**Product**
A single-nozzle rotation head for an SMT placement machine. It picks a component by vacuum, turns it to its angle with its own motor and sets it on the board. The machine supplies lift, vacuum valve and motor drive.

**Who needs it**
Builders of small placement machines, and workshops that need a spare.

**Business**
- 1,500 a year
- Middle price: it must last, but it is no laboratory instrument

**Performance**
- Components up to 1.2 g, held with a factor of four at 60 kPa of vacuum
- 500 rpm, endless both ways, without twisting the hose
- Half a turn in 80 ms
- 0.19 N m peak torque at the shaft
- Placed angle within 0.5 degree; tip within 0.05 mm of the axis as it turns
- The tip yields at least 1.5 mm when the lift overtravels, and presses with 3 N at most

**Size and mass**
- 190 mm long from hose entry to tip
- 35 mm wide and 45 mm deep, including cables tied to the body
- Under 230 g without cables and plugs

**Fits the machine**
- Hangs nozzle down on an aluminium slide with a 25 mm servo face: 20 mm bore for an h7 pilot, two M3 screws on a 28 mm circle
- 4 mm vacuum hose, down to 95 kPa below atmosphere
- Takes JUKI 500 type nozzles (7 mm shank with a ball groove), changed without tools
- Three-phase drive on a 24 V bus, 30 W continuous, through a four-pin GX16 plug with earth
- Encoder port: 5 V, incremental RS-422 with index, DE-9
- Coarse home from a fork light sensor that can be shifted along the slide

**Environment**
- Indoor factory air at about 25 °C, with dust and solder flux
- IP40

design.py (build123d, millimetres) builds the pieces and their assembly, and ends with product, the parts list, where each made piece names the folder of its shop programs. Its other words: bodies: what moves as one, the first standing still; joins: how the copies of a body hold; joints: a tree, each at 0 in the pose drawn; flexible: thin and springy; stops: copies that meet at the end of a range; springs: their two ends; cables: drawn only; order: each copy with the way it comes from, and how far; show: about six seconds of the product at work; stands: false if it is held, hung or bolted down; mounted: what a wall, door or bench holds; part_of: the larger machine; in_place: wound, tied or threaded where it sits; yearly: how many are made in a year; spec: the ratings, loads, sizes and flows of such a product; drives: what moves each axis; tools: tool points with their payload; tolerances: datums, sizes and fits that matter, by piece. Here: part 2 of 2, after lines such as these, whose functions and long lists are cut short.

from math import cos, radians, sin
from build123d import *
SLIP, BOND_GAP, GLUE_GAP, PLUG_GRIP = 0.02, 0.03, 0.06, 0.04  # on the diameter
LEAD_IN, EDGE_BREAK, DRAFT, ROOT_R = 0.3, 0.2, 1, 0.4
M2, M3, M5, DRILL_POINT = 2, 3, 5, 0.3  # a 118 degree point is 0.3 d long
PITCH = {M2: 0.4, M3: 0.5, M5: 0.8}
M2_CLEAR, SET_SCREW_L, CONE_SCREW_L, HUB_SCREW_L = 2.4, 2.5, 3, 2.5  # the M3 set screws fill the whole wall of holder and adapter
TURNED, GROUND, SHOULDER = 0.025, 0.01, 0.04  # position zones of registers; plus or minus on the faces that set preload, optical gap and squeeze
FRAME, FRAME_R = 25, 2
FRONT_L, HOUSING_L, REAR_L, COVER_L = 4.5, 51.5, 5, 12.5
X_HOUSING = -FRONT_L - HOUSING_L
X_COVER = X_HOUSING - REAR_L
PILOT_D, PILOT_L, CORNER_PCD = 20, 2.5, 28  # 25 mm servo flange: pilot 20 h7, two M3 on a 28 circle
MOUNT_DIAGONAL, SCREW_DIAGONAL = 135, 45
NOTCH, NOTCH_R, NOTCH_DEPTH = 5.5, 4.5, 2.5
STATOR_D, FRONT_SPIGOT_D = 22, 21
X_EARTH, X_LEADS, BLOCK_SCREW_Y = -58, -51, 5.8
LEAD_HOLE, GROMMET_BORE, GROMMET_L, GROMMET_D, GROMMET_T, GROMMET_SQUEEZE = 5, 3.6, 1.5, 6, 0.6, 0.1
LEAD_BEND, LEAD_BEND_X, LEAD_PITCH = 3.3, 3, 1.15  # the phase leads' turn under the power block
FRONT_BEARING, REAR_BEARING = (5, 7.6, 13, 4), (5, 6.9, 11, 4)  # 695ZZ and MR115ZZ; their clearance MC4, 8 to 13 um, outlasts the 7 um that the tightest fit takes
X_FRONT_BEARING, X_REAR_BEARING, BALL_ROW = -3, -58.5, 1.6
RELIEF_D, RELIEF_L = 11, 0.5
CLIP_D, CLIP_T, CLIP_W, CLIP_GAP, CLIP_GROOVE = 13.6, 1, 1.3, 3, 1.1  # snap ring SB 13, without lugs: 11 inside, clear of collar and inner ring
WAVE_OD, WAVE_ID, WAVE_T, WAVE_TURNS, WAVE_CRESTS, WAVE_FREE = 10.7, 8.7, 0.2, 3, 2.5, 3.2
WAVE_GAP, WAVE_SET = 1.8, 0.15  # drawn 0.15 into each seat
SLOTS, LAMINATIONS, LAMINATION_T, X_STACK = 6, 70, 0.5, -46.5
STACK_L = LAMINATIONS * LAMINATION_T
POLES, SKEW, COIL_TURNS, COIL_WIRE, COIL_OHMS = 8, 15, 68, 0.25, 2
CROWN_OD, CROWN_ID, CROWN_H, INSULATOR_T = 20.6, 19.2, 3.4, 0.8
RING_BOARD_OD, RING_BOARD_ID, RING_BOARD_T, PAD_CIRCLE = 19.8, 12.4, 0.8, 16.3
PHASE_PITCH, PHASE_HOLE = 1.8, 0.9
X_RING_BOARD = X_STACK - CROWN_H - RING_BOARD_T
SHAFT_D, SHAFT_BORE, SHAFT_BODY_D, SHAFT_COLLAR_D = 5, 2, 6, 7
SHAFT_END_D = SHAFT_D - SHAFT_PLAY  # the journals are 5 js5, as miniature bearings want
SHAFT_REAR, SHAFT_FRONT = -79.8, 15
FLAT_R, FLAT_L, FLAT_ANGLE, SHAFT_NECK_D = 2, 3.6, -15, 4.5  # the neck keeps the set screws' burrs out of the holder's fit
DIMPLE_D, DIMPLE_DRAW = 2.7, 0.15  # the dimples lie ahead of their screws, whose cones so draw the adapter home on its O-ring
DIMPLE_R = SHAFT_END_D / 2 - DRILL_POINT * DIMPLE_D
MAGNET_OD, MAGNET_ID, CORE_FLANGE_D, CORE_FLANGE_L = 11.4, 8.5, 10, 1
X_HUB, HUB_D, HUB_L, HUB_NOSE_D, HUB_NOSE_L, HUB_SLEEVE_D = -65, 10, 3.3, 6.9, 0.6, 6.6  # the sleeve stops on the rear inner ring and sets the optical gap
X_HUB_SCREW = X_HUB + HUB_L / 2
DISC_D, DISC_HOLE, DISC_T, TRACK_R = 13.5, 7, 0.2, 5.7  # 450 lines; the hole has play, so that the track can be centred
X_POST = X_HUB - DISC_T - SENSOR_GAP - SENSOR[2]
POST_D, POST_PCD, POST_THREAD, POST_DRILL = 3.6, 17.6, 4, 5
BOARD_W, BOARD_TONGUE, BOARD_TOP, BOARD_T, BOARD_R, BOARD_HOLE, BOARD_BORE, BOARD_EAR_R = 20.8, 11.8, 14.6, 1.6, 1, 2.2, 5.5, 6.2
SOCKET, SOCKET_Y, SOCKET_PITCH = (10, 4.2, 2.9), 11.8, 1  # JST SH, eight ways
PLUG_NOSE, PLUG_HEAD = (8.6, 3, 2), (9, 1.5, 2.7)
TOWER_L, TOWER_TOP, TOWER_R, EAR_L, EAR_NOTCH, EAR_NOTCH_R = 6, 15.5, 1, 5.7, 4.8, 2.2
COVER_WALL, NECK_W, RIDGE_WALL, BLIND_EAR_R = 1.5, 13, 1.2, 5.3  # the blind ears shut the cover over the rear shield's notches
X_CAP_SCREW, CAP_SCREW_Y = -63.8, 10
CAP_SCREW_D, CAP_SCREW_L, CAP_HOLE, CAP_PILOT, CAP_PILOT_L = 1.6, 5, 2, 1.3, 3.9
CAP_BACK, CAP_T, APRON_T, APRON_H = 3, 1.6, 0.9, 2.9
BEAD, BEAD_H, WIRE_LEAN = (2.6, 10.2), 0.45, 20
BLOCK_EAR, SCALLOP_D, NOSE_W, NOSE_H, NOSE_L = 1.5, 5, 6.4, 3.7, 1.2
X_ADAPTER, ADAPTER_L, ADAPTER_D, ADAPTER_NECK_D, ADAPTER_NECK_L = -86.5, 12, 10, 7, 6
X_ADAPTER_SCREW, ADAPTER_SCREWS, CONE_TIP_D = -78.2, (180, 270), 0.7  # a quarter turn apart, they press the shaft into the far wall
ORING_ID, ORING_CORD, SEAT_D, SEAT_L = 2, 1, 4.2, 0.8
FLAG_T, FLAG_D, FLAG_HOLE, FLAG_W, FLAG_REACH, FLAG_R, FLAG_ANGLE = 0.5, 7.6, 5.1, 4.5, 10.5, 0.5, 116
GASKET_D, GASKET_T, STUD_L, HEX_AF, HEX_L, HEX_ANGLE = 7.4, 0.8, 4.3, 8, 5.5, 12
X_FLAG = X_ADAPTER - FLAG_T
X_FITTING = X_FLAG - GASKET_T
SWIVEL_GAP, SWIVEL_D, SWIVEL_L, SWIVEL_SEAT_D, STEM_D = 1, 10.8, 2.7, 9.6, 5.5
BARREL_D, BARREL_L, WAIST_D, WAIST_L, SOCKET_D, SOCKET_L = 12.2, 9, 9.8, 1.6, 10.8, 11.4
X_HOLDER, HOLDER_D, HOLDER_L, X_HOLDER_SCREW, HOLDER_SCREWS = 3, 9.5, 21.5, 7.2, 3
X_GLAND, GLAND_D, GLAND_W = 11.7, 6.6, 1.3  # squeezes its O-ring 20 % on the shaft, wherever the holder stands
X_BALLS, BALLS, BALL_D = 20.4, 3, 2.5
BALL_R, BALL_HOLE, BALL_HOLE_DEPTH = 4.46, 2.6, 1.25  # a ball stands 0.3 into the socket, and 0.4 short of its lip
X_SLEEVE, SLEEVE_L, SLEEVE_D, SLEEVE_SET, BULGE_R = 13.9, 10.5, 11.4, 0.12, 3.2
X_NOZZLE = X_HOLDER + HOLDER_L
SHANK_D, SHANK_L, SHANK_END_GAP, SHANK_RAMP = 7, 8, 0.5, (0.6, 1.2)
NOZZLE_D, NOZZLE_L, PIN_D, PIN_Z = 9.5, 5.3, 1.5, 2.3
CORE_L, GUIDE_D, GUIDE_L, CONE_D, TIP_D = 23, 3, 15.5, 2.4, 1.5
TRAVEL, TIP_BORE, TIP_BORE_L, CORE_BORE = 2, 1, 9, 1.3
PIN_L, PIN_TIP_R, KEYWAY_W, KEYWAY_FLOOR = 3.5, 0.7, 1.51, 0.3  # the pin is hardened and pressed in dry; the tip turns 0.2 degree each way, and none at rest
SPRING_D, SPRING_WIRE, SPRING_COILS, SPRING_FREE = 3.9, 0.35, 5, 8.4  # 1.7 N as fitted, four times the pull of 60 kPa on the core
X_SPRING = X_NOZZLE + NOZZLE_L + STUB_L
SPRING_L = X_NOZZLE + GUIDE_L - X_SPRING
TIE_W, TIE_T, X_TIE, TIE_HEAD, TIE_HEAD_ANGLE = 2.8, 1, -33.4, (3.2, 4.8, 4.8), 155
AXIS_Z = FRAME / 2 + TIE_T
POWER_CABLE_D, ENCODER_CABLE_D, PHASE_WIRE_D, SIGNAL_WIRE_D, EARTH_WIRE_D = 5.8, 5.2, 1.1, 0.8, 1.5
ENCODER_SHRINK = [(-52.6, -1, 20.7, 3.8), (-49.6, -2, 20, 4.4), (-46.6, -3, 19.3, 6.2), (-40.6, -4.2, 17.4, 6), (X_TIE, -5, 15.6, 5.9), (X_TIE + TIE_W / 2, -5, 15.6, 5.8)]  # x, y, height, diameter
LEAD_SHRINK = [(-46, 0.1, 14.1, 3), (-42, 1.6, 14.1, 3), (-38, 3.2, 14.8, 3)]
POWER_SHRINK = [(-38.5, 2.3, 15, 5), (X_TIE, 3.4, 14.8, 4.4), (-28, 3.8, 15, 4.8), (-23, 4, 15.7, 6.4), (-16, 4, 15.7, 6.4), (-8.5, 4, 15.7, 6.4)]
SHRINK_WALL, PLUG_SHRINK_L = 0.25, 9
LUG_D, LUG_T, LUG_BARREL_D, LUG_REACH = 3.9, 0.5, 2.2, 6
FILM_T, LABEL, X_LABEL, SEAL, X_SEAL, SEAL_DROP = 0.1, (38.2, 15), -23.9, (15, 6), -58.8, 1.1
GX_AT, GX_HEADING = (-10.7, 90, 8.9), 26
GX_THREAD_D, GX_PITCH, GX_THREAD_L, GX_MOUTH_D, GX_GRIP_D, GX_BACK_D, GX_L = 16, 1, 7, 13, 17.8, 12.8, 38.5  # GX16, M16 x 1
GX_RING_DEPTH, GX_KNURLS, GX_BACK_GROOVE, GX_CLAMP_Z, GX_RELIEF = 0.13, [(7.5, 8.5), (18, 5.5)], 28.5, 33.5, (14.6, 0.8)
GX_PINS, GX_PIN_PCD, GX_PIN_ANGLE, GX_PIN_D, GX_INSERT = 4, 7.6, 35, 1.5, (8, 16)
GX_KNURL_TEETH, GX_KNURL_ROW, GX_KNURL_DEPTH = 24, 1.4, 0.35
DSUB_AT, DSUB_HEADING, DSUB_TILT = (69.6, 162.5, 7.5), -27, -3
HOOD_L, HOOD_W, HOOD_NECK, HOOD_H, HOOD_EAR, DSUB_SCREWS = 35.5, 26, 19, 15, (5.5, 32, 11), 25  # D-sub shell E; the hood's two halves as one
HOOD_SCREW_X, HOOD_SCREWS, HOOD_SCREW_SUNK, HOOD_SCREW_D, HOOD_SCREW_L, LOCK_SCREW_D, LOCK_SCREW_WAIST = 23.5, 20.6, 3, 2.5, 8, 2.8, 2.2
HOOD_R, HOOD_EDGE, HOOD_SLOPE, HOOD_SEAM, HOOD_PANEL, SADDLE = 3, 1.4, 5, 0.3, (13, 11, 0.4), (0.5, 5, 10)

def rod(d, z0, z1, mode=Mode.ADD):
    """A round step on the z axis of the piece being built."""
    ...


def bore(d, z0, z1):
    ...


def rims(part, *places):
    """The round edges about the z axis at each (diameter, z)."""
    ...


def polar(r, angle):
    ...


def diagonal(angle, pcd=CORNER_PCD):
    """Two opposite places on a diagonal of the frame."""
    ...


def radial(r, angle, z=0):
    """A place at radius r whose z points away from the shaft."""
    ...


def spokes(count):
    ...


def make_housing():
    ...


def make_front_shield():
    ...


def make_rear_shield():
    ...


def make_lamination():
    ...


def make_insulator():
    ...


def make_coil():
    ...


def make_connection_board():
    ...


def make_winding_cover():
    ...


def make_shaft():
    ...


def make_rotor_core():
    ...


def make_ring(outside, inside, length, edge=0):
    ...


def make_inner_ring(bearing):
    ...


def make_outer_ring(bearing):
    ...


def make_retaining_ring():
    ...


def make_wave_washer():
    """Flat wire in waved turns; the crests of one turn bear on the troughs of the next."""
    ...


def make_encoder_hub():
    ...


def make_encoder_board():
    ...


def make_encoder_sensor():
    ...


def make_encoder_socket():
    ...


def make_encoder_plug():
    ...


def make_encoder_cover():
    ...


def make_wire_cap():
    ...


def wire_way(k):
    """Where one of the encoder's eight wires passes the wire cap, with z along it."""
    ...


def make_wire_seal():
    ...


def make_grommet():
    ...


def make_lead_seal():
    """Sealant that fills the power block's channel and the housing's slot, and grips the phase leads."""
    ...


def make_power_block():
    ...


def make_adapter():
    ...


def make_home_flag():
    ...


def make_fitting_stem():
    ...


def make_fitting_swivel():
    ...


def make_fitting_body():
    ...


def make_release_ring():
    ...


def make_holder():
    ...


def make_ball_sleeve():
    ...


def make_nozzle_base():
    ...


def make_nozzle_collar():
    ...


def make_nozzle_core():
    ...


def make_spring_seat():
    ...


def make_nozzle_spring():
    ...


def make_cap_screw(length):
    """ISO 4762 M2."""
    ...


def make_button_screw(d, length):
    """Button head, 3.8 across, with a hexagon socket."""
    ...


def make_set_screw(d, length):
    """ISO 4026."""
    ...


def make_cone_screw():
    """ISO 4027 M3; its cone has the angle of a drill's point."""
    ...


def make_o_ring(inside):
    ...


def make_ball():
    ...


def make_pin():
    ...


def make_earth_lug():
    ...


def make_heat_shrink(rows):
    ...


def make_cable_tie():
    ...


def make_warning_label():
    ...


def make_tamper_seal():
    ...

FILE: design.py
def knurl(z, length):
    """Sections of a diamond knurl: stars whose points change places from row to row."""
    rows = round(length / GX_KNURL_ROW)
    stars = [[(*polar(GX_GRIP_D / 2 - GX_KNURL_DEPTH * ((k + row) % 2), a), z + row * length / rows) for k, a in enumerate(spokes(2 * GX_KNURL_TEETH))] for row in range(rows + 1)]
    return [Face(Wire.make_polygon(star)) for star in stars]


def make_power_plug_shell():
    (front, front_l), (back, back_l) = GX_KNURLS
    plain, grip_end = GX_GRIP_D - 2 * GX_KNURL_DEPTH - 0.1, back + back_l + 0.5
    with BuildPart() as shell:
        rod(GX_THREAD_D, 0, GX_THREAD_L - GX_RELIEF[1])
        rod(GX_RELIEF[0], 0, GX_THREAD_L)
        rod(plain, GX_THREAD_L, front)
        rod(plain, front + front_l, back)
        rod(plain, back + back_l, grip_end)
        rod(GX_BACK_D, grip_end, GX_BACK_GROOVE)
        rod(GX_BACK_D - 1.2, GX_BACK_GROOVE, GX_BACK_GROOVE + 0.6)
        rod(GX_BACK_D - 0.6, GX_BACK_GROOVE + 0.6, GX_CLAMP_Z)
        chamfer(rims(shell, (GX_THREAD_D, 0), (GX_BACK_D - 0.6, GX_CLAMP_Z)), 0.45)
        with BuildSketch(Plane.XZ):  # the coupling thread as shallow rings
            with Locations((GX_THREAD_D / 2, GX_THREAD_L / 2 - 0.3)), GridLocations(0, GX_PITCH, 1, GX_THREAD_L - 2):
                Polygon((-GX_RING_DEPTH, 0), (0, -0.48 * GX_PITCH), (0, 0.48 * GX_PITCH), align=None)
        revolve(mode=Mode.SUBTRACT)
        with Locations((0, 0, GX_CLAMP_Z)):  # saddle clamp with its two screws
            rod(9.5, 0, GX_L - GX_CLAMP_Z)
            with Locations((0, 0, 2.7)):
                Box(13, 4, 4.2)
                with GridLocations(9.4, 0, 2, 1):
                    Cylinder(1.9, 7.5, rotation=(90, 0, 0))
        for band in GX_KNURLS:
            loft(knurl(*band), ruled=True, clean=False)
        bore(GX_MOUTH_D, 0, GX_INSERT[1])
        bore(POWER_CABLE_D + 0.2, 0, GX_L)
        with Locations(polar(GX_MOUTH_D / 2, -100)):  # key
            rod(1.8, 0.6, GX_INSERT[0])
    return shell.part


def make_power_plug_insert():
    with BuildPart() as insert:
        rod(GX_MOUTH_D, *GX_INSERT)
        with PolarLocations(GX_PIN_PCD / 2, GX_PINS, GX_PIN_ANGLE):
            bore(GX_PIN_D, GX_INSERT[0], GX_INSERT[1])
    return insert.part


def make_power_plug_pin():
    with BuildPart() as pin:
        rod(GX_PIN_D, 1.5, GX_INSERT[1])
        fillet(rims(pin, (GX_PIN_D, 1.5)), 0.6)
    return pin.part


def make_dsub_hood():
    with BuildPart() as hood:
        with BuildSketch() as plan:
            Polygon((0, -HOOD_NECK / 2), (12, -HOOD_NECK / 2), (15, -HOOD_W / 2), (HOOD_L, -HOOD_W / 2), (HOOD_L, HOOD_W / 2), (15, HOOD_W / 2), (12, HOOD_NECK / 2), (0, HOOD_NECK / 2), align=None)
            fillet(plan.vertices().filter_by(lambda v: v.X > 1), HOOD_R)
        extrude(amount=HOOD_H / 2, both=True)
        fillet(hood.edges().filter_by(lambda e: abs(e.center().Z) > 1 and e.center().X > 0.1), HOOD_EDGE)
        with BuildSketch(Plane.XZ):  # the nose falls to the ears
            for up in (-1, 1):
                Polygon((0, up * HOOD_EAR[2] / 2), (HOOD_SLOPE, up * HOOD_H / 2), (0, up * HOOD_H / 2), align=None)
        extrude(amount=HOOD_W, both=True, mode=Mode.SUBTRACT)
        with BuildSketch():  # seam of the two halves
            add(plan.sketch)
            offset(amount=-HOOD_SEAM, mode=Mode.SUBTRACT)
        extrude(amount=HOOD_SEAM / 2, both=True, mode=Mode.SUBTRACT)
        with Locations((HOOD_SCREW_X, 0, HOOD_H / 2)):  # label panel
            Box(*HOOD_PANEL, align=(Align.CENTER, Align.CENTER, Align.MAX), mode=Mode.SUBTRACT)
        Box(*HOOD_EAR, align=(Align.MIN, Align.CENTER, Align.CENTER))
        with Locations(Rot(0, 90, 0)):
            rod(12, HOOD_L, HOOD_L + 2)
            bore(ENCODER_CABLE_D + 0.2, 6, HOOD_L + 2)
            with GridLocations(0, DSUB_SCREWS, 1, 2):
                bore(LOCK_SCREW_WAIST + 0.1, 0, HOOD_EAR[0])
        with GridLocations(0, HOOD_W - 4, 1, 2), Locations((HOOD_SCREW_X, 0, HOOD_H / 2), (HOOD_SCREW_X, 0, -HOOD_H / 2)):  # recesses of the hood's screws
            Box(7, 7, 2 * HOOD_SCREW_SUNK, mode=Mode.SUBTRACT)
        with GridLocations(0, HOOD_SCREWS, 1, 2), Locations((HOOD_SCREW_X, 0, 0)):
            Hole(0.4 * HOOD_SCREW_D)
        with Locations((8, 0, HOOD_H / 2), (11, 0, HOOD_H / 2), (14, 0, HOOD_H / 2)):  # grip grooves
            Box(1.4, 12, 1, mode=Mode.SUBTRACT)
    return hood.part


def make_dsub_saddle():
    with BuildPart() as saddle:
        with BuildSketch(Plane.YZ):
            RectangleRounded(*SADDLE[1:], ROOT_R)
            Circle(LOCK_SCREW_WAIST / 2 + 0.05, mode=Mode.SUBTRACT)
        extrude(amount=SADDLE[0])
    return saddle.part


def make_dsub_shell():
    with BuildPart() as shell:
        with BuildSketch(Plane.YZ) as mouth:
            Trapezoid(17.8, 9.2, 80, rotation=180)
            fillet(mouth.vertices(), 2.4)
        extrude(amount=-5.8)
        with BuildSketch(Plane.YZ.offset(-0.5)) as hollow:
            Trapezoid(16.9, 8.3, 80, rotation=180)
            fillet(hollow.vertices(), 2)
        extrude(amount=-6, mode=Mode.SUBTRACT)
        with BuildSketch(Plane.YZ):
            for count, z in ((5, 1.42), (4, -1.42)):
                with Locations((0, z)), GridLocations(2.77, 0, count, 1):
                    Circle(0.5)
        extrude(amount=-5.2)
    return shell.part


def make_dsub_screw(length, d, waist=0):
    """A cross-recessed pan head; a waist of that length keeps the screw captive."""
    with BuildPart() as screw:
        rod(LOCK_SCREW_WAIST, -length, 0)
        rod(d, -length, -waist)
        rod(4.8, 0, 2.2)
        fillet(rims(screw, (4.8, 2.2)), 0.9)
        with Locations((0, 0, 2.2)):
            Box(0.7, 3, 1.8, mode=Mode.SUBTRACT)
            Box(3, 0.7, 1.8, mode=Mode.SUBTRACT)
    return screw.part


def station(x, turn=0):
    """A place on the shaft's axis, with z toward the nozzle."""
    return Plane((x, 0, AXIS_Z), x_dir=(0, 1, 0), z_dir=(1, 0, 0)).location * Rot(0, 0, turn)


FLIP = Rot(180, 0, 0)
TOP_Z, CAP_Z = AXIS_Z + FRAME / 2, AXIS_Z + TOWER_TOP
CONE_TIP_R = DIMPLE_R + DRILL_POINT * (2 * DIMPLE_DRAW + CONE_TIP_D)
X_SWIVEL = X_FITTING - HEX_L - SWIVEL_GAP - SWIVEL_L
X_HOSE = X_SWIVEL - BARREL_L - WAIST_L - SOCKET_L
GX = Pos(GX_AT) * Rot(0, 0, GX_HEADING) * Plane.YZ.location
DSUB = Pos(DSUB_AT) * Rot(0, 0, DSUB_HEADING) * Rot(0, DSUB_TILT, 0)

if __name__ == "__main__":
    lamination, insulator, coil = make_lamination(), make_insulator(), make_coil()
    shield_screw, cover_screw, board_screw = make_button_screw(M2, 6), make_cap_screw(10), make_cap_screw(5)
    button_screw, cap_screw, set_screw = make_button_screw(M2, 4), make_button_screw(CAP_SCREW_D, CAP_SCREW_L), make_set_screw(M3, SET_SCREW_L)
    cone_screw, ball, plug_pin, saddle = make_cone_screw(), make_ball(), make_power_plug_pin(), make_dsub_saddle()
    lock_screw, hood_screw = make_dsub_screw(9.5, LOCK_SCREW_D, HOOD_EAR[0] + SADDLE[0] + 0.2), make_dsub_screw(HOOD_SCREW_L, HOOD_SCREW_D)
    assembly = Compound(children=[
        station(X_HOUSING) * make_housing(),  # Housing-1
        station(0) * make_front_shield(),  # Front shield-1
        station(X_HOUSING) * make_rear_shield(),  # Rear shield-1
        *[station(-NOTCH_DEPTH) * Pos(at) * shield_screw for at in diagonal(SCREW_DIAGONAL)],  # Shield screw, thread lock
        *[station(X_COVER + NOTCH_DEPTH) * Pos(at) * FLIP * shield_screw for at in diagonal(MOUNT_DIAGONAL)],  # Shield screw, thread lock
        *[station(X_STACK + k * LAMINATION_T) * lamination for k in range(LAMINATIONS)],  # Stator lamination
        station(X_STACK + STACK_L) * insulator,  # Slot insulator-1
        station(X_STACK, 360 / SLOTS) * FLIP * insulator,  # Slot insulator-2
        *[station(X_STACK, a) * coil for a in spokes(SLOTS)],  # Stator coil
        station(X_RING_BOARD) * make_connection_board(),  # Connection board-1
        station(X_STACK - CROWN_H) * make_winding_cover(),  # Winding cover-1
        station(0, FLAT_ANGLE) * make_shaft(),  # Hollow shaft-1
        station(X_STACK) * make_rotor_core(),  # Rotor core-1
        station(X_STACK) * make_ring(MAGNET_OD, MAGNET_ID, STACK_L, EDGE_BREAK),  # Rotor magnet-1
        station(X_FRONT_BEARING) * make_inner_ring(FRONT_BEARING),  # Front bearing inner ring-1
        station(X_FRONT_BEARING) * make_outer_ring(FRONT_BEARING),  # Front bearing outer ring-1
        station(X_FRONT_BEARING - CLIP_T) * make_retaining_ring(),  # Retaining ring-1
        station(X_REAR_BEARING) * make_inner_ring(REAR_BEARING),  # Rear bearing inner ring-1
        station(X_REAR_BEARING) * make_outer_ring(REAR_BEARING),  # Rear bearing outer ring-1
        station(X_REAR_BEARING - WAVE_GAP) * make_wave_washer(),  # Wave washer-1
        station(X_HUB, FLAT_ANGLE) * make_encoder_hub(),  # Encoder hub-1
        station(X_HUB_SCREW) * radial(FLAT_R + HUB_SCREW_L, FLAT_ANGLE) * make_set_screw(M2, HUB_SCREW_L),  # Hub set screw, thread lock-1
        station(X_HUB - DISC_T) * make_ring(DISC_D, DISC_HOLE, DISC_T),  # Encoder disc-1
        station(X_POST - BOARD_T) * make_encoder_board(),  # Encoder board-1
        station(X_POST) * Pos(0, -TRACK_R) * make_encoder_sensor(),  # Encoder sensor-1
        station(X_POST) * Pos(0, SOCKET_Y) * make_encoder_socket(),  # Encoder socket-1
        station(X_POST + SOCKET[2] / 2) * Pos(0, SOCKET_Y + SOCKET[1] / 2) * make_encoder_plug(),  # Encoder plug-1
        *[station(X_POST - BOARD_T) * Pos(at) * FLIP * board_screw for at in diagonal(MOUNT_DIAGONAL, POST_PCD)],  # Board screw, thread lock
        station(X_COVER) * make_encoder_cover(),  # Encoder cover-1
        *[station(X_COVER - EAR_L) * Pos(at) * FLIP * cover_screw for at in diagonal(SCREW_DIAGONAL)],  # Cover screw, thread lock
        Pos(X_CAP_SCREW, 0, CAP_Z) * make_wire_cap(),  # Wire cap-1
        *[Pos(X_CAP_SCREW, side * CAP_SCREW_Y, CAP_Z + CAP_T) * cap_screw for side in (-1, 1)],  # Wire cap screw
        Pos(X_CAP_SCREW, 0, CAP_Z) * make_wire_seal(),  # Wire seal-1
        Pos(X_LEADS, 0, TOP_Z) * make_grommet(),  # Lead grommet-1
        Pos(X_LEADS, 0, TOP_Z) * make_power_block(),  # Power block-1
        *[Pos(X_LEADS, side * BLOCK_SCREW_Y, TOP_Z + BLOCK_EAR) * button_screw for side in (-1, 1)],  # Block screw, thread lock
        Pos(X_LEADS, 0, TOP_Z) * make_lead_seal(),  # Lead seal-1
        Pos(X_EARTH, 0, TOP_Z) * make_earth_lug(),  # Earth lug-1
        Pos(X_EARTH, 0, TOP_Z + LUG_T) * button_screw,  # Earth screw-1
        station(X_ADAPTER, FLAT_ANGLE) * make_adapter(),  # Adapter-1
        *[station(X_ADAPTER_SCREW) * radial(CONE_TIP_R + CONE_SCREW_L, FLAT_ANGLE + a) * cone_screw for a in ADAPTER_SCREWS],  # Adapter screw, thread lock
        station(SHAFT_REAR - SEAT_L / 2) * make_o_ring(ORING_ID),  # O-ring-1
        station(X_FLAG, FLAG_ANGLE) * make_home_flag(),  # Home flag-1
        station(X_FITTING) * make_ring(GASKET_D, M5, GASKET_T, EDGE_BREAK),  # Fitting gasket-1
        station(X_FITTING, HEX_ANGLE) * make_fitting_stem(),  # Fitting stem-1
        station(X_SWIVEL) * make_fitting_swivel(),  # Fitting swivel-1
        station(X_SWIVEL) * make_fitting_body(),  # Fitting body-1
        station(X_HOSE) * make_release_ring(),  # Fitting release ring-1
        station(X_HOLDER, FLAT_ANGLE) * make_holder(),  # Nozzle holder-1
        *[station(X_HOLDER_SCREW) * radial((SHAFT_NECK_D / 2 if a else FLAT_R) + SET_SCREW_L, FLAT_ANGLE + a) * set_screw for a in spokes(HOLDER_SCREWS)],  # Set screw, thread lock
        station(X_GLAND + GLAND_W / 2) * make_o_ring(SHAFT_D),  # Holder O-ring-1
        *[station(X_BALLS) * radial(BALL_R, FLAT_ANGLE + a) * ball for a in spokes(BALLS)],  # Detent ball
        station(X_SLEEVE, FLAT_ANGLE) * make_ball_sleeve(),  # Ball sleeve-1
        station(X_NOZZLE) * make_nozzle_base(),  # Nozzle base-1
        station(X_NOZZLE + NOZZLE_L) * make_nozzle_collar(),  # Nozzle collar-1
        station(X_NOZZLE + PIN_Z) * radial(PIN_TIP_R, 90) * make_pin(),  # Nozzle pin-1
        station(X_NOZZLE) * make_nozzle_core(),  # Nozzle core-1
        station(X_NOZZLE + GUIDE_L) * make_spring_seat(),  # Spring seat-1
        station(X_SPRING) * make_nozzle_spring(),  # Nozzle spring-1
        Pos(X_LABEL, -FRAME / 2, AXIS_Z) * Rot(90, 0, 0) * make_warning_label(),  # Warning label-1
        Pos(X_SEAL, -FRAME / 2, AXIS_Z - SEAL_DROP) * Rot(90, 0, 0) * make_tamper_seal(),  # Tamper seal-1
        Pos(0, 0, AXIS_Z) * make_heat_shrink(ENCODER_SHRINK),  # Encoder cable sleeve-1
        Pos(0, 0, AXIS_Z) * make_heat_shrink(LEAD_SHRINK),  # Lead sleeve-1
        Pos(0, 0, AXIS_Z) * make_heat_shrink(POWER_SHRINK),  # Power cable sleeve-1
        station(X_TIE) * make_cable_tie(),  # Cable tie-1
        GX * make_power_plug_shell(),  # Power plug shell-1
        GX * make_power_plug_insert(),  # Power plug insert-1
        *[GX * Pos(polar(GX_PIN_PCD / 2, GX_PIN_ANGLE + a)) * plug_pin for a in spokes(GX_PINS)],  # Power plug pin
        GX * Pos(0, 0, GX_L) * make_ring(POWER_CABLE_D + 2 * SHRINK_WALL, POWER_CABLE_D, PLUG_SHRINK_L),  # Power plug sleeve-1
        DSUB * make_dsub_hood(),  # Encoder plug hood-1
        DSUB * make_dsub_shell(),  # Encoder plug shell-1
        *[DSUB * Pos(HOOD_EAR[0], side * DSUB_SCREWS / 2) * saddle for side in (-1, 1)],  # Saddle washer
        *[DSUB * Pos(HOOD_EAR[0] + SADDLE[0], side * DSUB_SCREWS / 2) * Rot(0, 90, 0) * lock_screw for side in (-1, 1)],  # Locking screw
        *[DSUB * Pos(HOOD_SCREW_X, side * HOOD_SCREWS / 2, HOOD_H / 2 - HOOD_SCREW_SUNK) * hood_screw for side in (-1, 1)],  # Hood screw
    ])


def copies(piece, count, first=1):
    return [f"{piece}-{k}" for k in range(first, first + count)]


def outward(angle):
    """The direction square to the shaft at that angle."""
    return [0, *[round(v, 4) for v in polar(1, angle)]]


def made(folder, material, finish, **more):
    return {"folder": folder, "material": material, "finish": finish, **more}


def thread(d, start, end, male=False, pitch=None):
    return {"male": male, "d": d, "pitch": pitch or PITCH[d], "from": start, "to": end}


def fit(d, z, size, position, ra=0.8):
    """A round seat of that diameter at z, in its piece's coordinates."""
    return {"at": [0, d / 2, z], "size": size, "position": position, "ra": ra}


def shoulder(d, z):
    """A face of a chain that sets the wave spring's height, the optical gap or an O-ring's squeeze."""
    return {"at": [0, d / 2, z], "place": SHOULDER}


def drawing(face, register, *features):
    """Datum A is the face that the piece seats on, at (diameter, z); B is its register."""
    return {"general": "ISO 2768-mK", "datums": [[0, face[0] / 2, face[1]], register["at"]], "features": [register, *features]}


def cable(d, finish, *points):
    return {"d": d, "finish": finish, "through": [["motor", *([round(v, 2) for v in p] for p in point)] for point in points]}


def along(rows, across=0, rise=0):
    """A wire's way through a sleeve, so far off its middle."""
    return [[(x, y + across, AXIS_Z + z + rise)] for x, y, z, _ in rows]


def lead_bend(k):
    """A phase lead's quarter turn from the grommet into the power block."""
    return [[(X_LEADS + LEAD_BEND_X + x, k * LEAD_PITCH, TOP_Z - GROMMET_L + z), (z / LEAD_BEND, 0, -x / LEAD_BEND)] for a in (180, 135, 90) for x, z in [polar(LEAD_BEND, a)]]


def through_seal(k):
    """An encoder wire's straight way through the wire seal."""
    across, up = polar(1, 90 - WIRE_LEAN)
    return [[(Pos(X_CAP_SCREW, 0, CAP_Z) * wire_way(k) * Pos(0, 0, z)).position, (across, 0, up)] for z in (-RIDGE_WALL / 2, RIDGE_WALL / 2 + BEAD_H)]


FORWARD, BACK, ABOVE = (1, 0, 0), (-1, 0, 0), (0, 0, 1)
LAMINATION, COIL, BALL = copies("Stator lamination", LAMINATIONS), copies("Stator coil", SLOTS), copies("Detent ball", BALLS)
FITTING = "rotary push-in fitting KSH04-M5, 4 mm hose, 500 rpm, -95 kPa"
POWER_PLUG, ENCODER_PLUG = "circular plug GX16, 4 pins, 7 A, with cable clamp", "D-sub plug DE-9 with hood and screws"
FITTING_PARTS = ["Fitting stem-1", "Fitting swivel-1", "Fitting body-1", "Fitting release ring-1"]
NOZZLE = f"SMT nozzle, JUKI 504 type, tip {TIP_D} x {TIP_BORE}, {TRAVEL} mm travel, spring {SPRING_FREE} free, 1.7 to 2.9 N"
NOZZLE_PARTS = ["Nozzle base-1", "Nozzle collar-1", "Nozzle pin-1", "Nozzle spring-1", "Nozzle core-1", "Spring seat-1"]
SEALANT = {"bought": "flexible polyurethane sealant, to 120 C", "material": "polyurethane", "finish": "black plastic"}  # not silicone, whose vapour films optics and spoils solder joints
BUTTON_SCREW = {"bought": "button head screw M2x4", "material": "steel", "grams": 0.15, "threads": [thread(M2, [0, 0, 0], [0, 0, -4], True)]}
SIGNAL_COLOURS = ["white", "yellow", "#b5532a", "#4fae5a", "orange", "red", "blue", "black"]
PLUG_TOP = AXIS_Z + SOCKET_Y + SOCKET[1] / 2 + PLUG_HEAD[1]

product = {
    "name": "SMT pick-and-place rotation head with hollow-shaft servo",
    "yearly": 1500,
    "part_of": "SMT placement machine",
    "stands": False,
    "mounted": ["Front shield-1"],
    "pieces": {
        "Housing": made("housing", "aluminium 6063-T6", "#161616 anodised aluminium"),
        "Front shield": made("front_shield", "aluminium 6061-T6", "#161616 anodised aluminium"),
        "Rear shield": made("rear_shield", "aluminium 6061-T6", "#161616 anodised aluminium"),
        "Stator lamination": made("stator_lamination", "electrical steel M400-50A", "steel"),
        "Slot insulator": made("slot_insulator", "PA6-GF30 V0", "#e8e2cf plastic"),
        "Connection board": made("connection_board", "FR4", "green"),
        "Winding cover": made("winding_cover", "PA6-GF30 V0", "#e8e2cf plastic"),
        "Hollow shaft": made("hollow_shaft", "stainless steel 420", "stainless steel"),
        "Rotor core": made("rotor_core", "free-cutting steel 11SMnPb30", "steel"),
        "Encoder hub": made("encoder_hub", "aluminium 6061-T6", "aluminium"),
        "Encoder board": made("encoder_board", "FR4", "green"),
        "Encoder cover": made("encoder_cover", "PBT-GF30", "#1b1b1b plastic"),
        "Wire cap": made("wire_cap", "PBT-GF30", "#1b1b1b plastic"),
        "Power block": made("power_block", "PBT-GF30 V0", "#1b1b1b plastic"),
        "Adapter": made("adapter", "brass C360", "brass"),
        "Home flag": made("home_flag", "stainless spring steel 301", "stainless steel"),
        "Nozzle holder": made("nozzle_holder", "free-cutting steel 11SMnPb30", "blackened steel"),
        "Stator coil": {"bought": f"enamelled copper wire {COIL_WIRE} mm, class 180, {COIL_TURNS} turns over slot paper, {COIL_OHMS} ohm, 24 V servo winding", "material": "copper", "finish": "copper", "grams": 2.6},
        "Rotor magnet": {"bought": f"radially oriented NdFeB ring magnet 11.4 x 8.5 x 35, N38SH, {POLES} poles skewed {SKEW} degrees", "material": "neodymium", "finish": "nickel", "grams": 12},
        "Front bearing inner ring": {"bought": "BEARING 695"},
        "Front bearing outer ring": {"bought": "BEARING 695"},
        "Rear bearing inner ring": {"bought": "ball bearing MR115ZZ 5 x 11 x 4", "material": "steel", "finish": "steel", "grams": 0.5},
        "Rear bearing outer ring": {"bought": "ball bearing MR115ZZ 5 x 11 x 4", "material": "steel", "finish": "steel", "grams": 1},
        "Retaining ring": {"bought": "snap ring SB 13 for bores, without lugs, 1.3 x 1", "material": "spring steel", "finish": "blackened steel", "grams": 0.4, "flexible": True},
        "Wave washer": {"bought": f"crest-to-crest wave spring {WAVE_OD} x {WAVE_ID} x {WAVE_T}, {WAVE_TURNS} turns, {WAVE_FREE} free, 10 N at {WAVE_GAP}", "material": "spring steel", "finish": "steel", "grams": 0.15, "flexible": True},
        "Encoder disc": {"bought": "reflective encoder disc 13.5 x 7, 450 lines and index", "material": "stainless steel", "finish": "chrome", "grams": 0.2},

        "Encoder sensor": {"bought": "reflective encoder sensor AEDR-9830, 5 V, to 115 C", "material": "epoxy", "finish": "black plastic", "grams": 0.03},
        "Encoder socket": {"bought": "JST SH socket SM08B-SRSS-TB, 1 A", "material": "PA6", "finish": "#e8e2cf plastic", "grams": 0.2},
        "Encoder plug": {"bought": "JST SH plug SHR-08V-S, keyed, 1 A", "material": "PBT", "finish": "white plastic", "grams": 0.1},
        "Shield screw, thread lock": {"bought": "button head screw M2x6", "material": "steel", "finish": "blackened steel", "grams": 0.2, "threads": [thread(M2, [0, 0, 0], [0, 0, -6], True)]},
        "Cover screw, thread lock": {"bought": "ISO4762 M2x10"},
        "Board screw, thread lock": {"bought": "ISO4762 M2x5"},
        "Block screw, thread lock": {**BUTTON_SCREW, "finish": "blackened steel"},
        "Earth screw": {**BUTTON_SCREW, "finish": "stainless steel"},
        "Wire cap screw": {"bought": "thread-forming truss head screw 1.6 x 5", "material": "steel", "finish": "blackened steel", "grams": 0.1, "threads": [thread(CAP_SCREW_D, [0, 0, 0], [0, 0, -CAP_SCREW_L], True, -0.5)]},
        "Set screw, thread lock": {"bought": "ISO4026 M3x2.5", "finish": "blackened steel"},
        "Adapter screw, thread lock": {"bought": "cone-point set screw ISO 4027 M3x3", "material": "steel", "finish": "blackened steel", "grams": 0.1, "threads": [thread(M3, [0, 0, 0], [0, 0, -CONE_SCREW_L], True)]},
        "Hub set screw, thread lock": {"bought": "ISO4026 M2x2.5", "finish": "blackened steel"},
        "Earth lug": {"bought": "ring terminal M2 with locking teeth, 0.5 mm2", "material": "copper", "finish": "tin", "grams": 0.1},
        "Lead grommet": {"bought": "flanged grommet for a 5 mm hole, 3.6 bore", "material": "rubber NBR", "finish": "black rubber", "grams": 0.03},
        "O-ring": {"bought": "ORING 2x1", "material": "rubber NBR"},
        "Holder O-ring": {"bought": "ORING 5x1", "material": "rubber NBR"},
        "Wire seal": {**SEALANT, "grams": 0.03},
        "Lead seal": {**SEALANT, "grams": 0.08},
        "Fitting gasket": {"bought": "gasket M5, stainless steel coated with NBR", "material": "stainless steel", "finish": "black rubber", "grams": 0.1},
        "Fitting stem": {"bought": FITTING, "material": "brass", "finish": "nickel", "grams": 5, "threads": [thread(M5, [0, 0, GASKET_T], [0, 0, STUD_L], True)]},
        "Fitting swivel": {"bought": FITTING, "material": "brass", "finish": "nickel", "grams": 4},
        "Fitting body": {"bought": FITTING, "material": "PBT", "finish": "#d5d6c6 plastic", "grams": 2.2},
        "Fitting release ring": {"bought": FITTING, "material": "acetal (POM)", "finish": "#1560d8 plastic", "grams": 0.2},
        "Detent ball": {"bought": "BALL 2.5"},
        "Ball sleeve": {"bought": "silicone tube 8 x 10, 10.5 long, stretched on", "material": "silicone", "finish": "clear grey", "grams": 0.4},
        "Nozzle base": {"bought": NOZZLE, "material": "stainless steel", "finish": "stainless steel", "grams": 5.4},
        "Nozzle collar": {"bought": NOZZLE, "material": "acetal (POM)", "finish": "#12923c plastic", "grams": 0.8},
        "Nozzle pin": {"bought": NOZZLE, "material": "steel", "finish": "blackened steel", "grams": 0.05},
        "Nozzle spring": {"bought": NOZZLE, "material": "stainless steel", "finish": "stainless steel", "grams": 0.05},
        "Nozzle core": {"bought": NOZZLE, "material": "stainless steel", "finish": "blackened steel", "grams": 1.1},
        "Spring seat": {"bought": NOZZLE, "material": "acetal (POM)", "finish": "#12923c plastic", "grams": 0.03},
        "Warning label": {"bought": "self-adhesive polyester label 38 x 15, printed with the current limits, 0.7 A continuous and 4.2 A for 2 s", "material": "PET", "finish": "white plastic", "grams": 0.1},
        "Tamper seal": {"bought": "self-adhesive tamper seal 15 x 6", "material": "PET", "finish": "white plastic", "grams": 0.02},
        "Encoder cable sleeve": {"bought": "heat-shrink sleeve 7 mm, 22 long", "material": "rubber", "finish": "black rubber", "grams": 0.3},
        "Lead sleeve": {"bought": "heat-shrink sleeve 4 mm, 9 long", "material": "rubber", "finish": "black rubber", "grams": 0.05},
        "Power cable sleeve": {"bought": "heat-shrink sleeve 7 mm, 30 long", "material": "rubber", "finish": "black rubber", "grams": 0.3},
        "Power plug sleeve": {"bought": "heat-shrink sleeve 7 mm, 9 long", "material": "rubber", "finish": "black rubber", "grams": 0.05},
        "Cable tie": {"bought": "cable tie 2.8 x 150", "material": "PA6", "finish": "#dfe2e4 plastic", "grams": 0.4, "flexible": True},
        "Power plug shell": {"bought": POWER_PLUG, "material": "zinc", "finish": "nickel", "grams": 20},
        "Power plug insert": {"bought": POWER_PLUG, "material": "bakelite", "finish": "black plastic", "grams": 1.5},
        "Power plug pin": {"bought": POWER_PLUG, "material": "brass", "finish": "silver", "grams": 0.25},
        "Encoder plug hood": {"bought": ENCODER_PLUG, "material": "ABS", "finish": "#7d858b plastic", "grams": 8},
        "Encoder plug shell": {"bought": ENCODER_PLUG, "material": "steel", "finish": "nickel", "grams": 1.6},
        "Saddle washer": {"bought": ENCODER_PLUG, "material": "steel", "finish": "nickel", "grams": 0.2},
        "Locking screw": {"bought": ENCODER_PLUG, "material": "steel", "finish": "nickel", "grams": 0.7},
        "Hood screw": {"bought": ENCODER_PLUG, "material": "steel", "finish": "nickel", "grams": 0.5, "threads": [thread(HOOD_SCREW_D, [0, 0, 0], [0, 0, -HOOD_SCREW_L], True, -0.9)]},
    },
    "bodies": {
        "motor": ["Housing-1"],
        "spindle": ["Hollow shaft-1", "Rotor core-1", "Rotor magnet-1", "Front bearing inner ring-1", "Rear bearing inner ring-1", "Encoder hub-1", "Hub set screw, thread lock-1", "Encoder disc-1",
                    "Adapter-1", "O-ring-1", "Home flag-1", "Fitting gasket-1", "Fitting stem-1", "Nozzle holder-1", "Holder O-ring-1", "Ball sleeve-1", *NOZZLE_PARTS[:4],
                    *copies("Adapter screw, thread lock", len(ADAPTER_SCREWS)), *copies("Set screw, thread lock", HOLDER_SCREWS), *BALL],
        "tip": NOZZLE_PARTS[4:],
        "hose end": FITTING_PARTS[1:],
    },
    "joins": [
        *[[sheet, "Housing-1", "glue"] for sheet in LAMINATION],  # slid in cold as one stack, and bonded with heat-cured epoxy on a mandrel that centres its bore
        *[[a, b, "glue"] for a, b in zip(LAMINATION, LAMINATION[1:])],  # bonding varnish
        ["Slot insulator-1", LAMINATION[-1], "glue"], ["Slot insulator-2", LAMINATION[0], "glue"],  # impregnating varnish
        ["Winding cover-1", "Slot insulator-2", "glue"],  # a bead of adhesive on the crown, once the leads are soldered
        ["Connection board-1", "Slot insulator-2", "glue"],  # on the crown, between its pegs
        *[[coil, "Slot insulator-2", "tie"] for coil in COIL],  # wound round its tooth and both insulators, and varnished
        *[[coil, "Connection board-1", "solder"] for coil in COIL],
        ["Rotor core-1", "Hollow shaft-1", "glue"], ["Rotor magnet-1", "Rotor core-1", "glue"],  # retaining compound: 0.1 MPa at peak torque
        ["Front bearing inner ring-1", "Hollow shaft-1", "press"], ["Rear bearing inner ring-1", "Hollow shaft-1", "press"],
        ["Retaining ring-1", "Front shield-1", "snap"],
        ["Encoder disc-1", "Encoder hub-1", "glue"],  # UV adhesive, cured once the track runs true within 0.003, which is 0.03 degree
        ["Wire seal-1", "Wire cap-1", "glue"], ["Lead seal-1", "Power block-1", "glue"],
        ["Home flag-1", "Adapter-1", "glue"],  # the anaerobic sealant that locks the fitting's stud also seals and holds this face
        ["Encoder sensor-1", "Encoder board-1", "solder"], ["Encoder socket-1", "Encoder board-1", "solder"],
        ["Encoder plug-1", "Encoder socket-1", "press"],  # plugged in, and held by the connector's friction lock
        ["Ball sleeve-1", "Nozzle holder-1", "press"],  # stretched on; it is the balls' spring
        *[["Nozzle base-1", ball, "snap"] for ball in BALL],  # a detent that lets go for a nozzle change; its friction turns the nozzle
        ["Warning label-1", "Housing-1", "glue"], *[["Tamper seal-1", under, "glue"] for under in ("Housing-1", "Rear shield-1", "Encoder cover-1")],
        ["Cable tie-1", "Housing-1", "tie"], ["Cable tie-1", "Encoder cable sleeve-1", "tie"], ["Cable tie-1", "Power cable sleeve-1", "tie"],
    ],
    "joints": [
        {"name": "rotation", "type": "hinge", "on": "motor", "moves": "spindle", "at": [0, 0, AXIS_Z], "axis": FORWARD},
        {"name": "compliance", "type": "slide", "on": "spindle", "moves": "tip", "at": [X_SPRING, 0, AXIS_Z], "axis": BACK, "range": [0, TRAVEL]},
        {"name": "swivel", "type": "hinge", "on": "spindle", "moves": "hose end", "at": [X_SWIVEL, 0, AXIS_Z], "axis": FORWARD},  # the machine's hose, left out, keeps this end still
    ],
    "stops": [{"joint": "compliance", "at": at, "between": ["Nozzle core-1", "Nozzle pin-1"]} for at in (0, TRAVEL)],
    "springs": [{"copy": "Nozzle spring-1", "from": ["spindle", [X_SPRING, 0, AXIS_Z]], "to": ["tip", [X_SPRING + SPRING_L, 0, AXIS_Z]]}],
    # The motor gives 10 W at 3,000 rpm; 0.046 N m/A, so 0.7 A rated and 4.2 A at peak. The rotary fitting limits the axis to 500 rpm.
    # At 0.7 A the winding carries 7 A/mm2 and loses 1.5 W cold, 1.8 W hot: the case reaches about 40 C in still air, below the fitting's 60 C;
    # at 1.4 A it would reach 80 C. The drive's I2t limit allows the peak for 2 s, in which the copper gains 23 K.
    "drives": [{"joint": "rotation", "by": ["Stator coil-1", "Rotor magnet-1"], "rated": 0.032, "peak": 0.19, "speed": 3000, "brake": False}],
    # The 1 mm bore holds 47 mN at 60 kPa: a component of 1.2 g with a factor of four.
    "tools": [{"on": "Nozzle core-1", "at": [X_NOZZLE + CORE_L, 0, AXIS_Z], "payload_kg": 0.0012}],
    # Both rails come from the machine's servo drive, which stands in the cabinet and has the fuse and the current limit.
    # There are no Hall sensors: the drive finds the pole angle at power-up.
    # Power, 24 V, 0.7 A rated and 4.2 A at peak: the drive's bridge, GX16 pins 1 to 3 (7 A), the power cable, the red, white and black
    #   leads (0.34 mm2) through the grommet, the connection board, six coils in star, opposite ones in parallel.
    # Earth: GX16 pin 4, the power cable, the yellow lead, the ring terminal on the rear shield.
    # Encoder, 5 V within 5 %, 120 mA into terminated lines (200 mA at most): the drive's encoder port, DE-9, the shielded encoder cable, eight wires through the wire cap,
    #   the JST SH plug (1 A), the encoder board. A, B and index return as three RS-422 pairs, 7,200 counts a turn.
    # There is no brake and no fan. The home flag passes a sensor of the machine, and the next index pulse is home.
    # The machine's stop button cuts the 24 V and leaves the vacuum on.
    "cables": [
        *[cable(PHASE_WIRE_D, f"{colour} plastic", [(X_RING_BOARD - PHASE_WIRE_D / 2, k * PHASE_PITCH, AXIS_Z + PAD_CIRCLE / 2), ABOVE], *lead_bend(k),
                *along(LEAD_SHRINK, across, rise), *along(POWER_SHRINK[1:4], across + 0.6, rise))
          for k, colour in ((-1, "red"), (0, "white"), (1, "black")) for across, rise in [polar(0.65, 90 - 120 * k)]],
        cable(EARTH_WIRE_D, "yellow plastic", [(X_EARTH, -LUG_REACH / 2, TOP_Z + 1.2), (0, -1, 0)], [(X_EARTH, -LUG_REACH + 0.5, TOP_Z + 1.2), (0, -1, 0)], [(-53.3, -10.3, TOP_Z + 1.7), (1, -0.15, 0)],
              [(-46, -11, TOP_Z + 1.7), FORWARD], [(-41.4, -6.3, TOP_Z + 1.2), (0, 1, 0)], [(-41.2, -2.4, TOP_Z + 1.2), (0.3, 1, 0.1)], *along(POWER_SHRINK[:4], -1.15)),
        cable(POWER_CABLE_D, "black rubber", *along(POWER_SHRINK[3:]), [(10, 3.5, 28.5)], [(22, 4, 27.6)], [(34, 5, 28)], [(46, 9, 29.9)], [(60.5, 17.5, 32.2)], [(75.5, 30.5, 33.8)], [(95, 55.5, 31.4)],
              [(104.5, 80, 25.5)], [(98, 96.5, 16)], [(86, 106, 11.4)], [(71.5, 113, 11)], [(55.5, 117, 11.2)], [(41, 114.5, 10.8)], [(GX * Pos(0, 0, GX_L + PLUG_SHRINK_L)).position, [*polar(-1, GX_HEADING), 0]],
              [(GX * Pos(0, 0, GX_INSERT[1])).position, [*polar(-1, GX_HEADING), 0]]),
        *[cable(SIGNAL_WIRE_D, f"{colour} plastic", [(X_POST + SOCKET[2] / 2, y, PLUG_TOP), ABOVE], *through_seal(k),
                [(-59, 0.55 * y - 0.4, 35.2 + 0.8 * rise), FORWARD], *along(ENCODER_SHRINK[:3], across, rise))
          for k, colour in enumerate(SIGNAL_COLOURS) for y in [(k - 3.5) * SOCKET_PITCH] for across, rise in [polar(1.1, 180 + (-1) ** k * (22.5 + 45 * (k // 2)))]],
        cable(ENCODER_CABLE_D, "black rubber", *along(ENCODER_SHRINK[2:]), [(-16, -5.2, 28.7)], [(12.5, -6, 27.5)], [(30, -7, 27.2)], [(49, -6, 26.8)], [(69, -2, 26)], [(92.5, 7, 24)], [(119, 17.5, 21.5)], [(156, 36, 14)], [(169, 60, 9.5)],
              [(162, 83, 8.3)], [(151, 112.5, 7.5)], [(133, 134, 8)], [(116, 141, 9.5)], [(DSUB * Pos(HOOD_L + 2, 0, 0)).position, [*polar(-1, DSUB_HEADING), 0]], [(DSUB * Pos(HOOD_EAR[0], 0, 0)).position, [*polar(-1, DSUB_HEADING), 0]]),
    ],
    "order": [
        {"put": ["Housing-1"]},
        {"group": "stator", "steps": [
            {"put": LAMINATION[:1]},
            *[{"put": [sheet], "from": FORWARD, "travel": 5} for sheet in LAMINATION[1:]],
            {"put": ["Slot insulator-1"], "from": FORWARD, "travel": 10},
            {"put": ["Slot insulator-2"], "from": BACK, "travel": 10},
            *[{"put": [coil], "in_place": "wound"} for coil in COIL],
            {"put": ["Connection board-1"], "from": BACK, "travel": 10},  # coil ends and phase leads are soldered on the bench
            {"put": ["Winding cover-1"], "from": BACK, "travel": 10}]},
        {"put": ["@stator"], "from": BACK, "travel": 55},  # varnished with its outside masked; the key finds its groove and the leads their slot
        {"put": ["Lead grommet-1"], "from": ABOVE, "travel": 8},
        {"group": "front end", "steps": [
            {"put": ["Front shield-1"]},
            {"put": ["Front bearing inner ring-1", "Front bearing outer ring-1"], "from": BACK, "travel": 15},
            {"put": ["Retaining ring-1"], "from": BACK, "travel": 10},
            {"group": "rotor", "steps": [
                {"put": ["Hollow shaft-1"]},
                {"put": ["Rotor core-1"], "from": BACK, "travel": 75},
                {"put": ["Rotor magnet-1"], "from": BACK, "travel": 75}]},
            {"put": ["@rotor"], "from": BACK, "travel": 25},  # the inner ring stands on a 7.5 press sleeve that reaches through the shield, so no force passes the balls
            {"put": ["Rear bearing inner ring-1", "Rear bearing outer ring-1"], "from": BACK, "travel": 30}]},  # pressed on its inner ring, against the same sleeve
        {"put": ["@front end"], "from": FORWARD, "travel": 85},
        {"put": copies("Shield screw, thread lock", 2), "from": FORWARD, "travel": 12},
        {"put": ["Wave washer-1"], "from": BACK, "travel": 25},
        {"put": ["Rear shield-1"], "from": BACK, "travel": 30},
        {"put": copies("Shield screw, thread lock", 2, 3), "from": BACK, "travel": 18},
        {"put": ["Encoder hub-1"], "from": BACK, "travel": 25},
        {"put": ["Hub set screw, thread lock-1"], "from": outward(FLAT_ANGLE), "travel": 15},
        {"put": ["Encoder disc-1"], "from": BACK, "travel": 20},  # centred under a camera while the shaft turns in its own bearings
        {"group": "encoder head", "steps": [
            {"put": ["Encoder board-1"]},
            {"put": ["Encoder sensor-1", "Encoder socket-1"], "from": FORWARD, "travel": 6}]},
        {"put": ["@encoder head"], "from": BACK, "travel": 20},  # a setting sleeve on the shaft centres the board's bore until its screws are tight
        {"put": copies("Board screw, thread lock", 2), "from": BACK, "travel": 20},
        {"put": ["Earth lug-1"], "from": ABOVE, "travel": 8},
        {"put": ["Earth screw-1"], "from": ABOVE, "travel": 10},
        {"put": ["Encoder cover-1"], "from": BACK, "travel": 22},
        {"put": copies("Cover screw, thread lock", 2), "from": BACK, "travel": 25},
        {"put": ["Encoder plug-1"], "from": ABOVE, "travel": 8},
        {"put": ["Wire cap-1"], "from": ABOVE, "travel": 10},
        {"put": copies("Wire cap screw", 2), "from": ABOVE, "travel": 10},
        {"put": ["Wire seal-1"], "in_place": "poured"},
        {"put": ["Power block-1"], "from": ABOVE, "travel": 10},
        {"put": copies("Block screw, thread lock", 2), "from": ABOVE, "travel": 12},
        {"put": ["Lead seal-1"], "in_place": "poured"},
        {"group": "air inlet", "steps": [  # the fitting is tightened with the adapter in a collet
            {"put": ["Adapter-1"]},
            *[{"put": [ring], "from": BACK, "travel": 5} for ring in ("Home flag-1", "Fitting gasket-1")],
            {"put": FITTING_PARTS, "from": BACK, "travel": 10},
            {"put": ["O-ring-1"], "from": FORWARD, "travel": 14}]},
        {"put": ["@air inlet"], "from": BACK, "travel": 14},
        *[{"put": [screw], "from": outward(FLAT_ANGLE + a), "travel": 15} for screw, a in zip(copies("Adapter screw, thread lock", len(ADAPTER_SCREWS)), ADAPTER_SCREWS)],
        {"group": "holder", "steps": [
            {"put": ["Nozzle holder-1"]},
            {"put": ["Holder O-ring-1"], "from": FORWARD, "travel": 15},
            *[{"put": [ball], "from": outward(FLAT_ANGLE + a), "travel": 5} for ball, a in zip(BALL, spokes(BALLS))],
            {"put": ["Ball sleeve-1"], "from": FORWARD, "travel": 14}]},
        {"put": ["@holder"], "from": FORWARD, "travel": 18},  # its three screws true it against a dial gauge, to 0.01 on a test pin in the socket
        *[{"put": [screw], "from": outward(FLAT_ANGLE + a), "travel": 15} for screw, a in zip(copies("Set screw, thread lock", HOLDER_SCREWS), spokes(HOLDER_SCREWS))],
        {"put": NOZZLE_PARTS, "from": FORWARD, "travel": 12},
        {"put": ["Warning label-1", "Tamper seal-1"], "from": [0, -1, 0], "travel": 5},
        # Sleeves and plugs come last here. The sleeves are threaded on their wires before these are connected, and shrunk in place;
        # the plugs are soldered to their cables and closed round them
        {"put": ["Lead sleeve-1"], "from": ABOVE, "travel": 10},
        {"put": ["Power cable sleeve-1"], "from": FORWARD, "travel": 15},
        {"put": ["Encoder cable sleeve-1"], "from": ABOVE, "travel": 15},
        {"put": ["Cable tie-1"], "in_place": "tied"},
        {"put": ["Power plug shell-1", "Power plug insert-1", *copies("Power plug pin", GX_PINS)], "from": ABOVE, "travel": 25},
        {"put": ["Power plug sleeve-1"], "from": ABOVE, "travel": 10},
        {"put": ["Encoder plug hood-1", "Encoder plug shell-1", *copies("Saddle washer", 2), *copies("Locking screw", 2), *copies("Hood screw", 2)], "from": ABOVE, "travel": 25},
    ],
    "show": [
        {"move": {"compliance": TRAVEL}, "seconds": 0.5},
        {"move": {"compliance": 0}, "seconds": 0.5},
        {"move": {"rotation": 180, "swivel": -180}, "seconds": 1.2},
        {"move": {"compliance": TRAVEL}, "seconds": 0.5},
        {"move": {"compliance": 0}, "seconds": 0.5},
        {"move": {"rotation": -180, "swivel": 180}, "seconds": 1.8},
        {"move": {"rotation": 0, "swivel": 0}, "seconds": 1},
    ],
    # The registers keep the rotor central in the stator, and the tip true to the pilot.
    "tolerances": {
        "Housing": drawing((1 - FRAME, 0), fit(STATOR_D, STACK_L, "H7", TURNED), fit(FRONT_SPIGOT_D, HOUSING_L - 1, "H7", TURNED), shoulder(FRAME - 1, HOUSING_L)),
        "Front shield": drawing((FRAME - 1, -FRONT_L), fit(FRONT_SPIGOT_D - SLIP, -FRONT_L - 1, "h7", TURNED), fit(FRONT_BEARING[2], X_FRONT_BEARING + 1, "H7", TURNED), fit(PILOT_D, 1, "h7", TURNED, 1.6),
                                shoulder(RELIEF_D + 1, X_FRONT_BEARING + FRONT_BEARING[3])),
        "Rear shield": drawing((FRAME - 1, 0), fit(STATOR_D - SLIP, 1, "h8", TURNED, 1.6), fit(REAR_BEARING[2], -1, "H7", TURNED), shoulder(WAVE_ID, X_REAR_BEARING - WAVE_GAP - X_HOUSING),
                               {"at": [*polar((POST_PCD + POST_D) / 2 - 0.4, MOUNT_DIAGONAL), X_POST - X_HOUSING], "place": SHOULDER}),
        "Hollow shaft": drawing((SHAFT_COLLAR_D - 0.6, X_FRONT_BEARING), *[fit(SHAFT_D, x + 1, "js5", GROUND, 0.4) for x in (X_FRONT_BEARING, X_REAR_BEARING)],
                                *[fit(SHAFT_END_D, x, "h5", GROUND, 0.4) for x in (X_HOLDER, X_GLAND, X_POST)], shoulder(SHAFT_BODY_D - 0.5, X_REAR_BEARING + REAR_BEARING[3])),
        "Nozzle holder": drawing((HOLDER_D - 1, HOLDER_L), *[fit(SHAFT_D, x - X_HOLDER, "H6", TURNED) for x in (X_HOLDER + 1, SHAFT_FRONT - 1)], fit(SHANK_D, HOLDER_L - 1, "H7", TURNED)),
        "Encoder hub": drawing((HUB_SLEEVE_D - 0.5, X_REAR_BEARING - X_HUB), fit(SHAFT_D, HUB_L, "H7", TURNED), shoulder(HUB_D - 1, 0)),
        "Adapter": drawing((SEAT_D + 0.4, SHAFT_REAR - X_ADAPTER), fit(SHAFT_D, ADAPTER_L, "H7", TURNED), shoulder(SEAT_D - 1, SHAFT_REAR - X_ADAPTER - SEAT_L)),
    },
    "spec": {
        "grams": 240,  # estimated: 200 g for the head and 40 g for its two plugs
        "volts": 24, "watts": 30, "ip": 40, "rpm": 500,
        "mates": [["Adapter-1", "M5"], ["Front shield-1", "PCD 28"]],
        "flows": [{"of": "air", "bar": 0.95, "in": [X_HOSE - 1, 0, AXIS_Z], "out": [X_NOZZLE + CORE_L - 0.5, 0, AXIS_Z], "bore": TIP_BORE}],  # a vacuum of 0.95 bar at most, drawn in at the tip
        "loads": [{"on": "Nozzle core-1", "newtons": 3, "way": BACK, "at": [X_NOZZLE + CORE_L, 0, AXIS_Z]}, {"joint": "rotation", "newton_metres": 0.19}],
    },
}
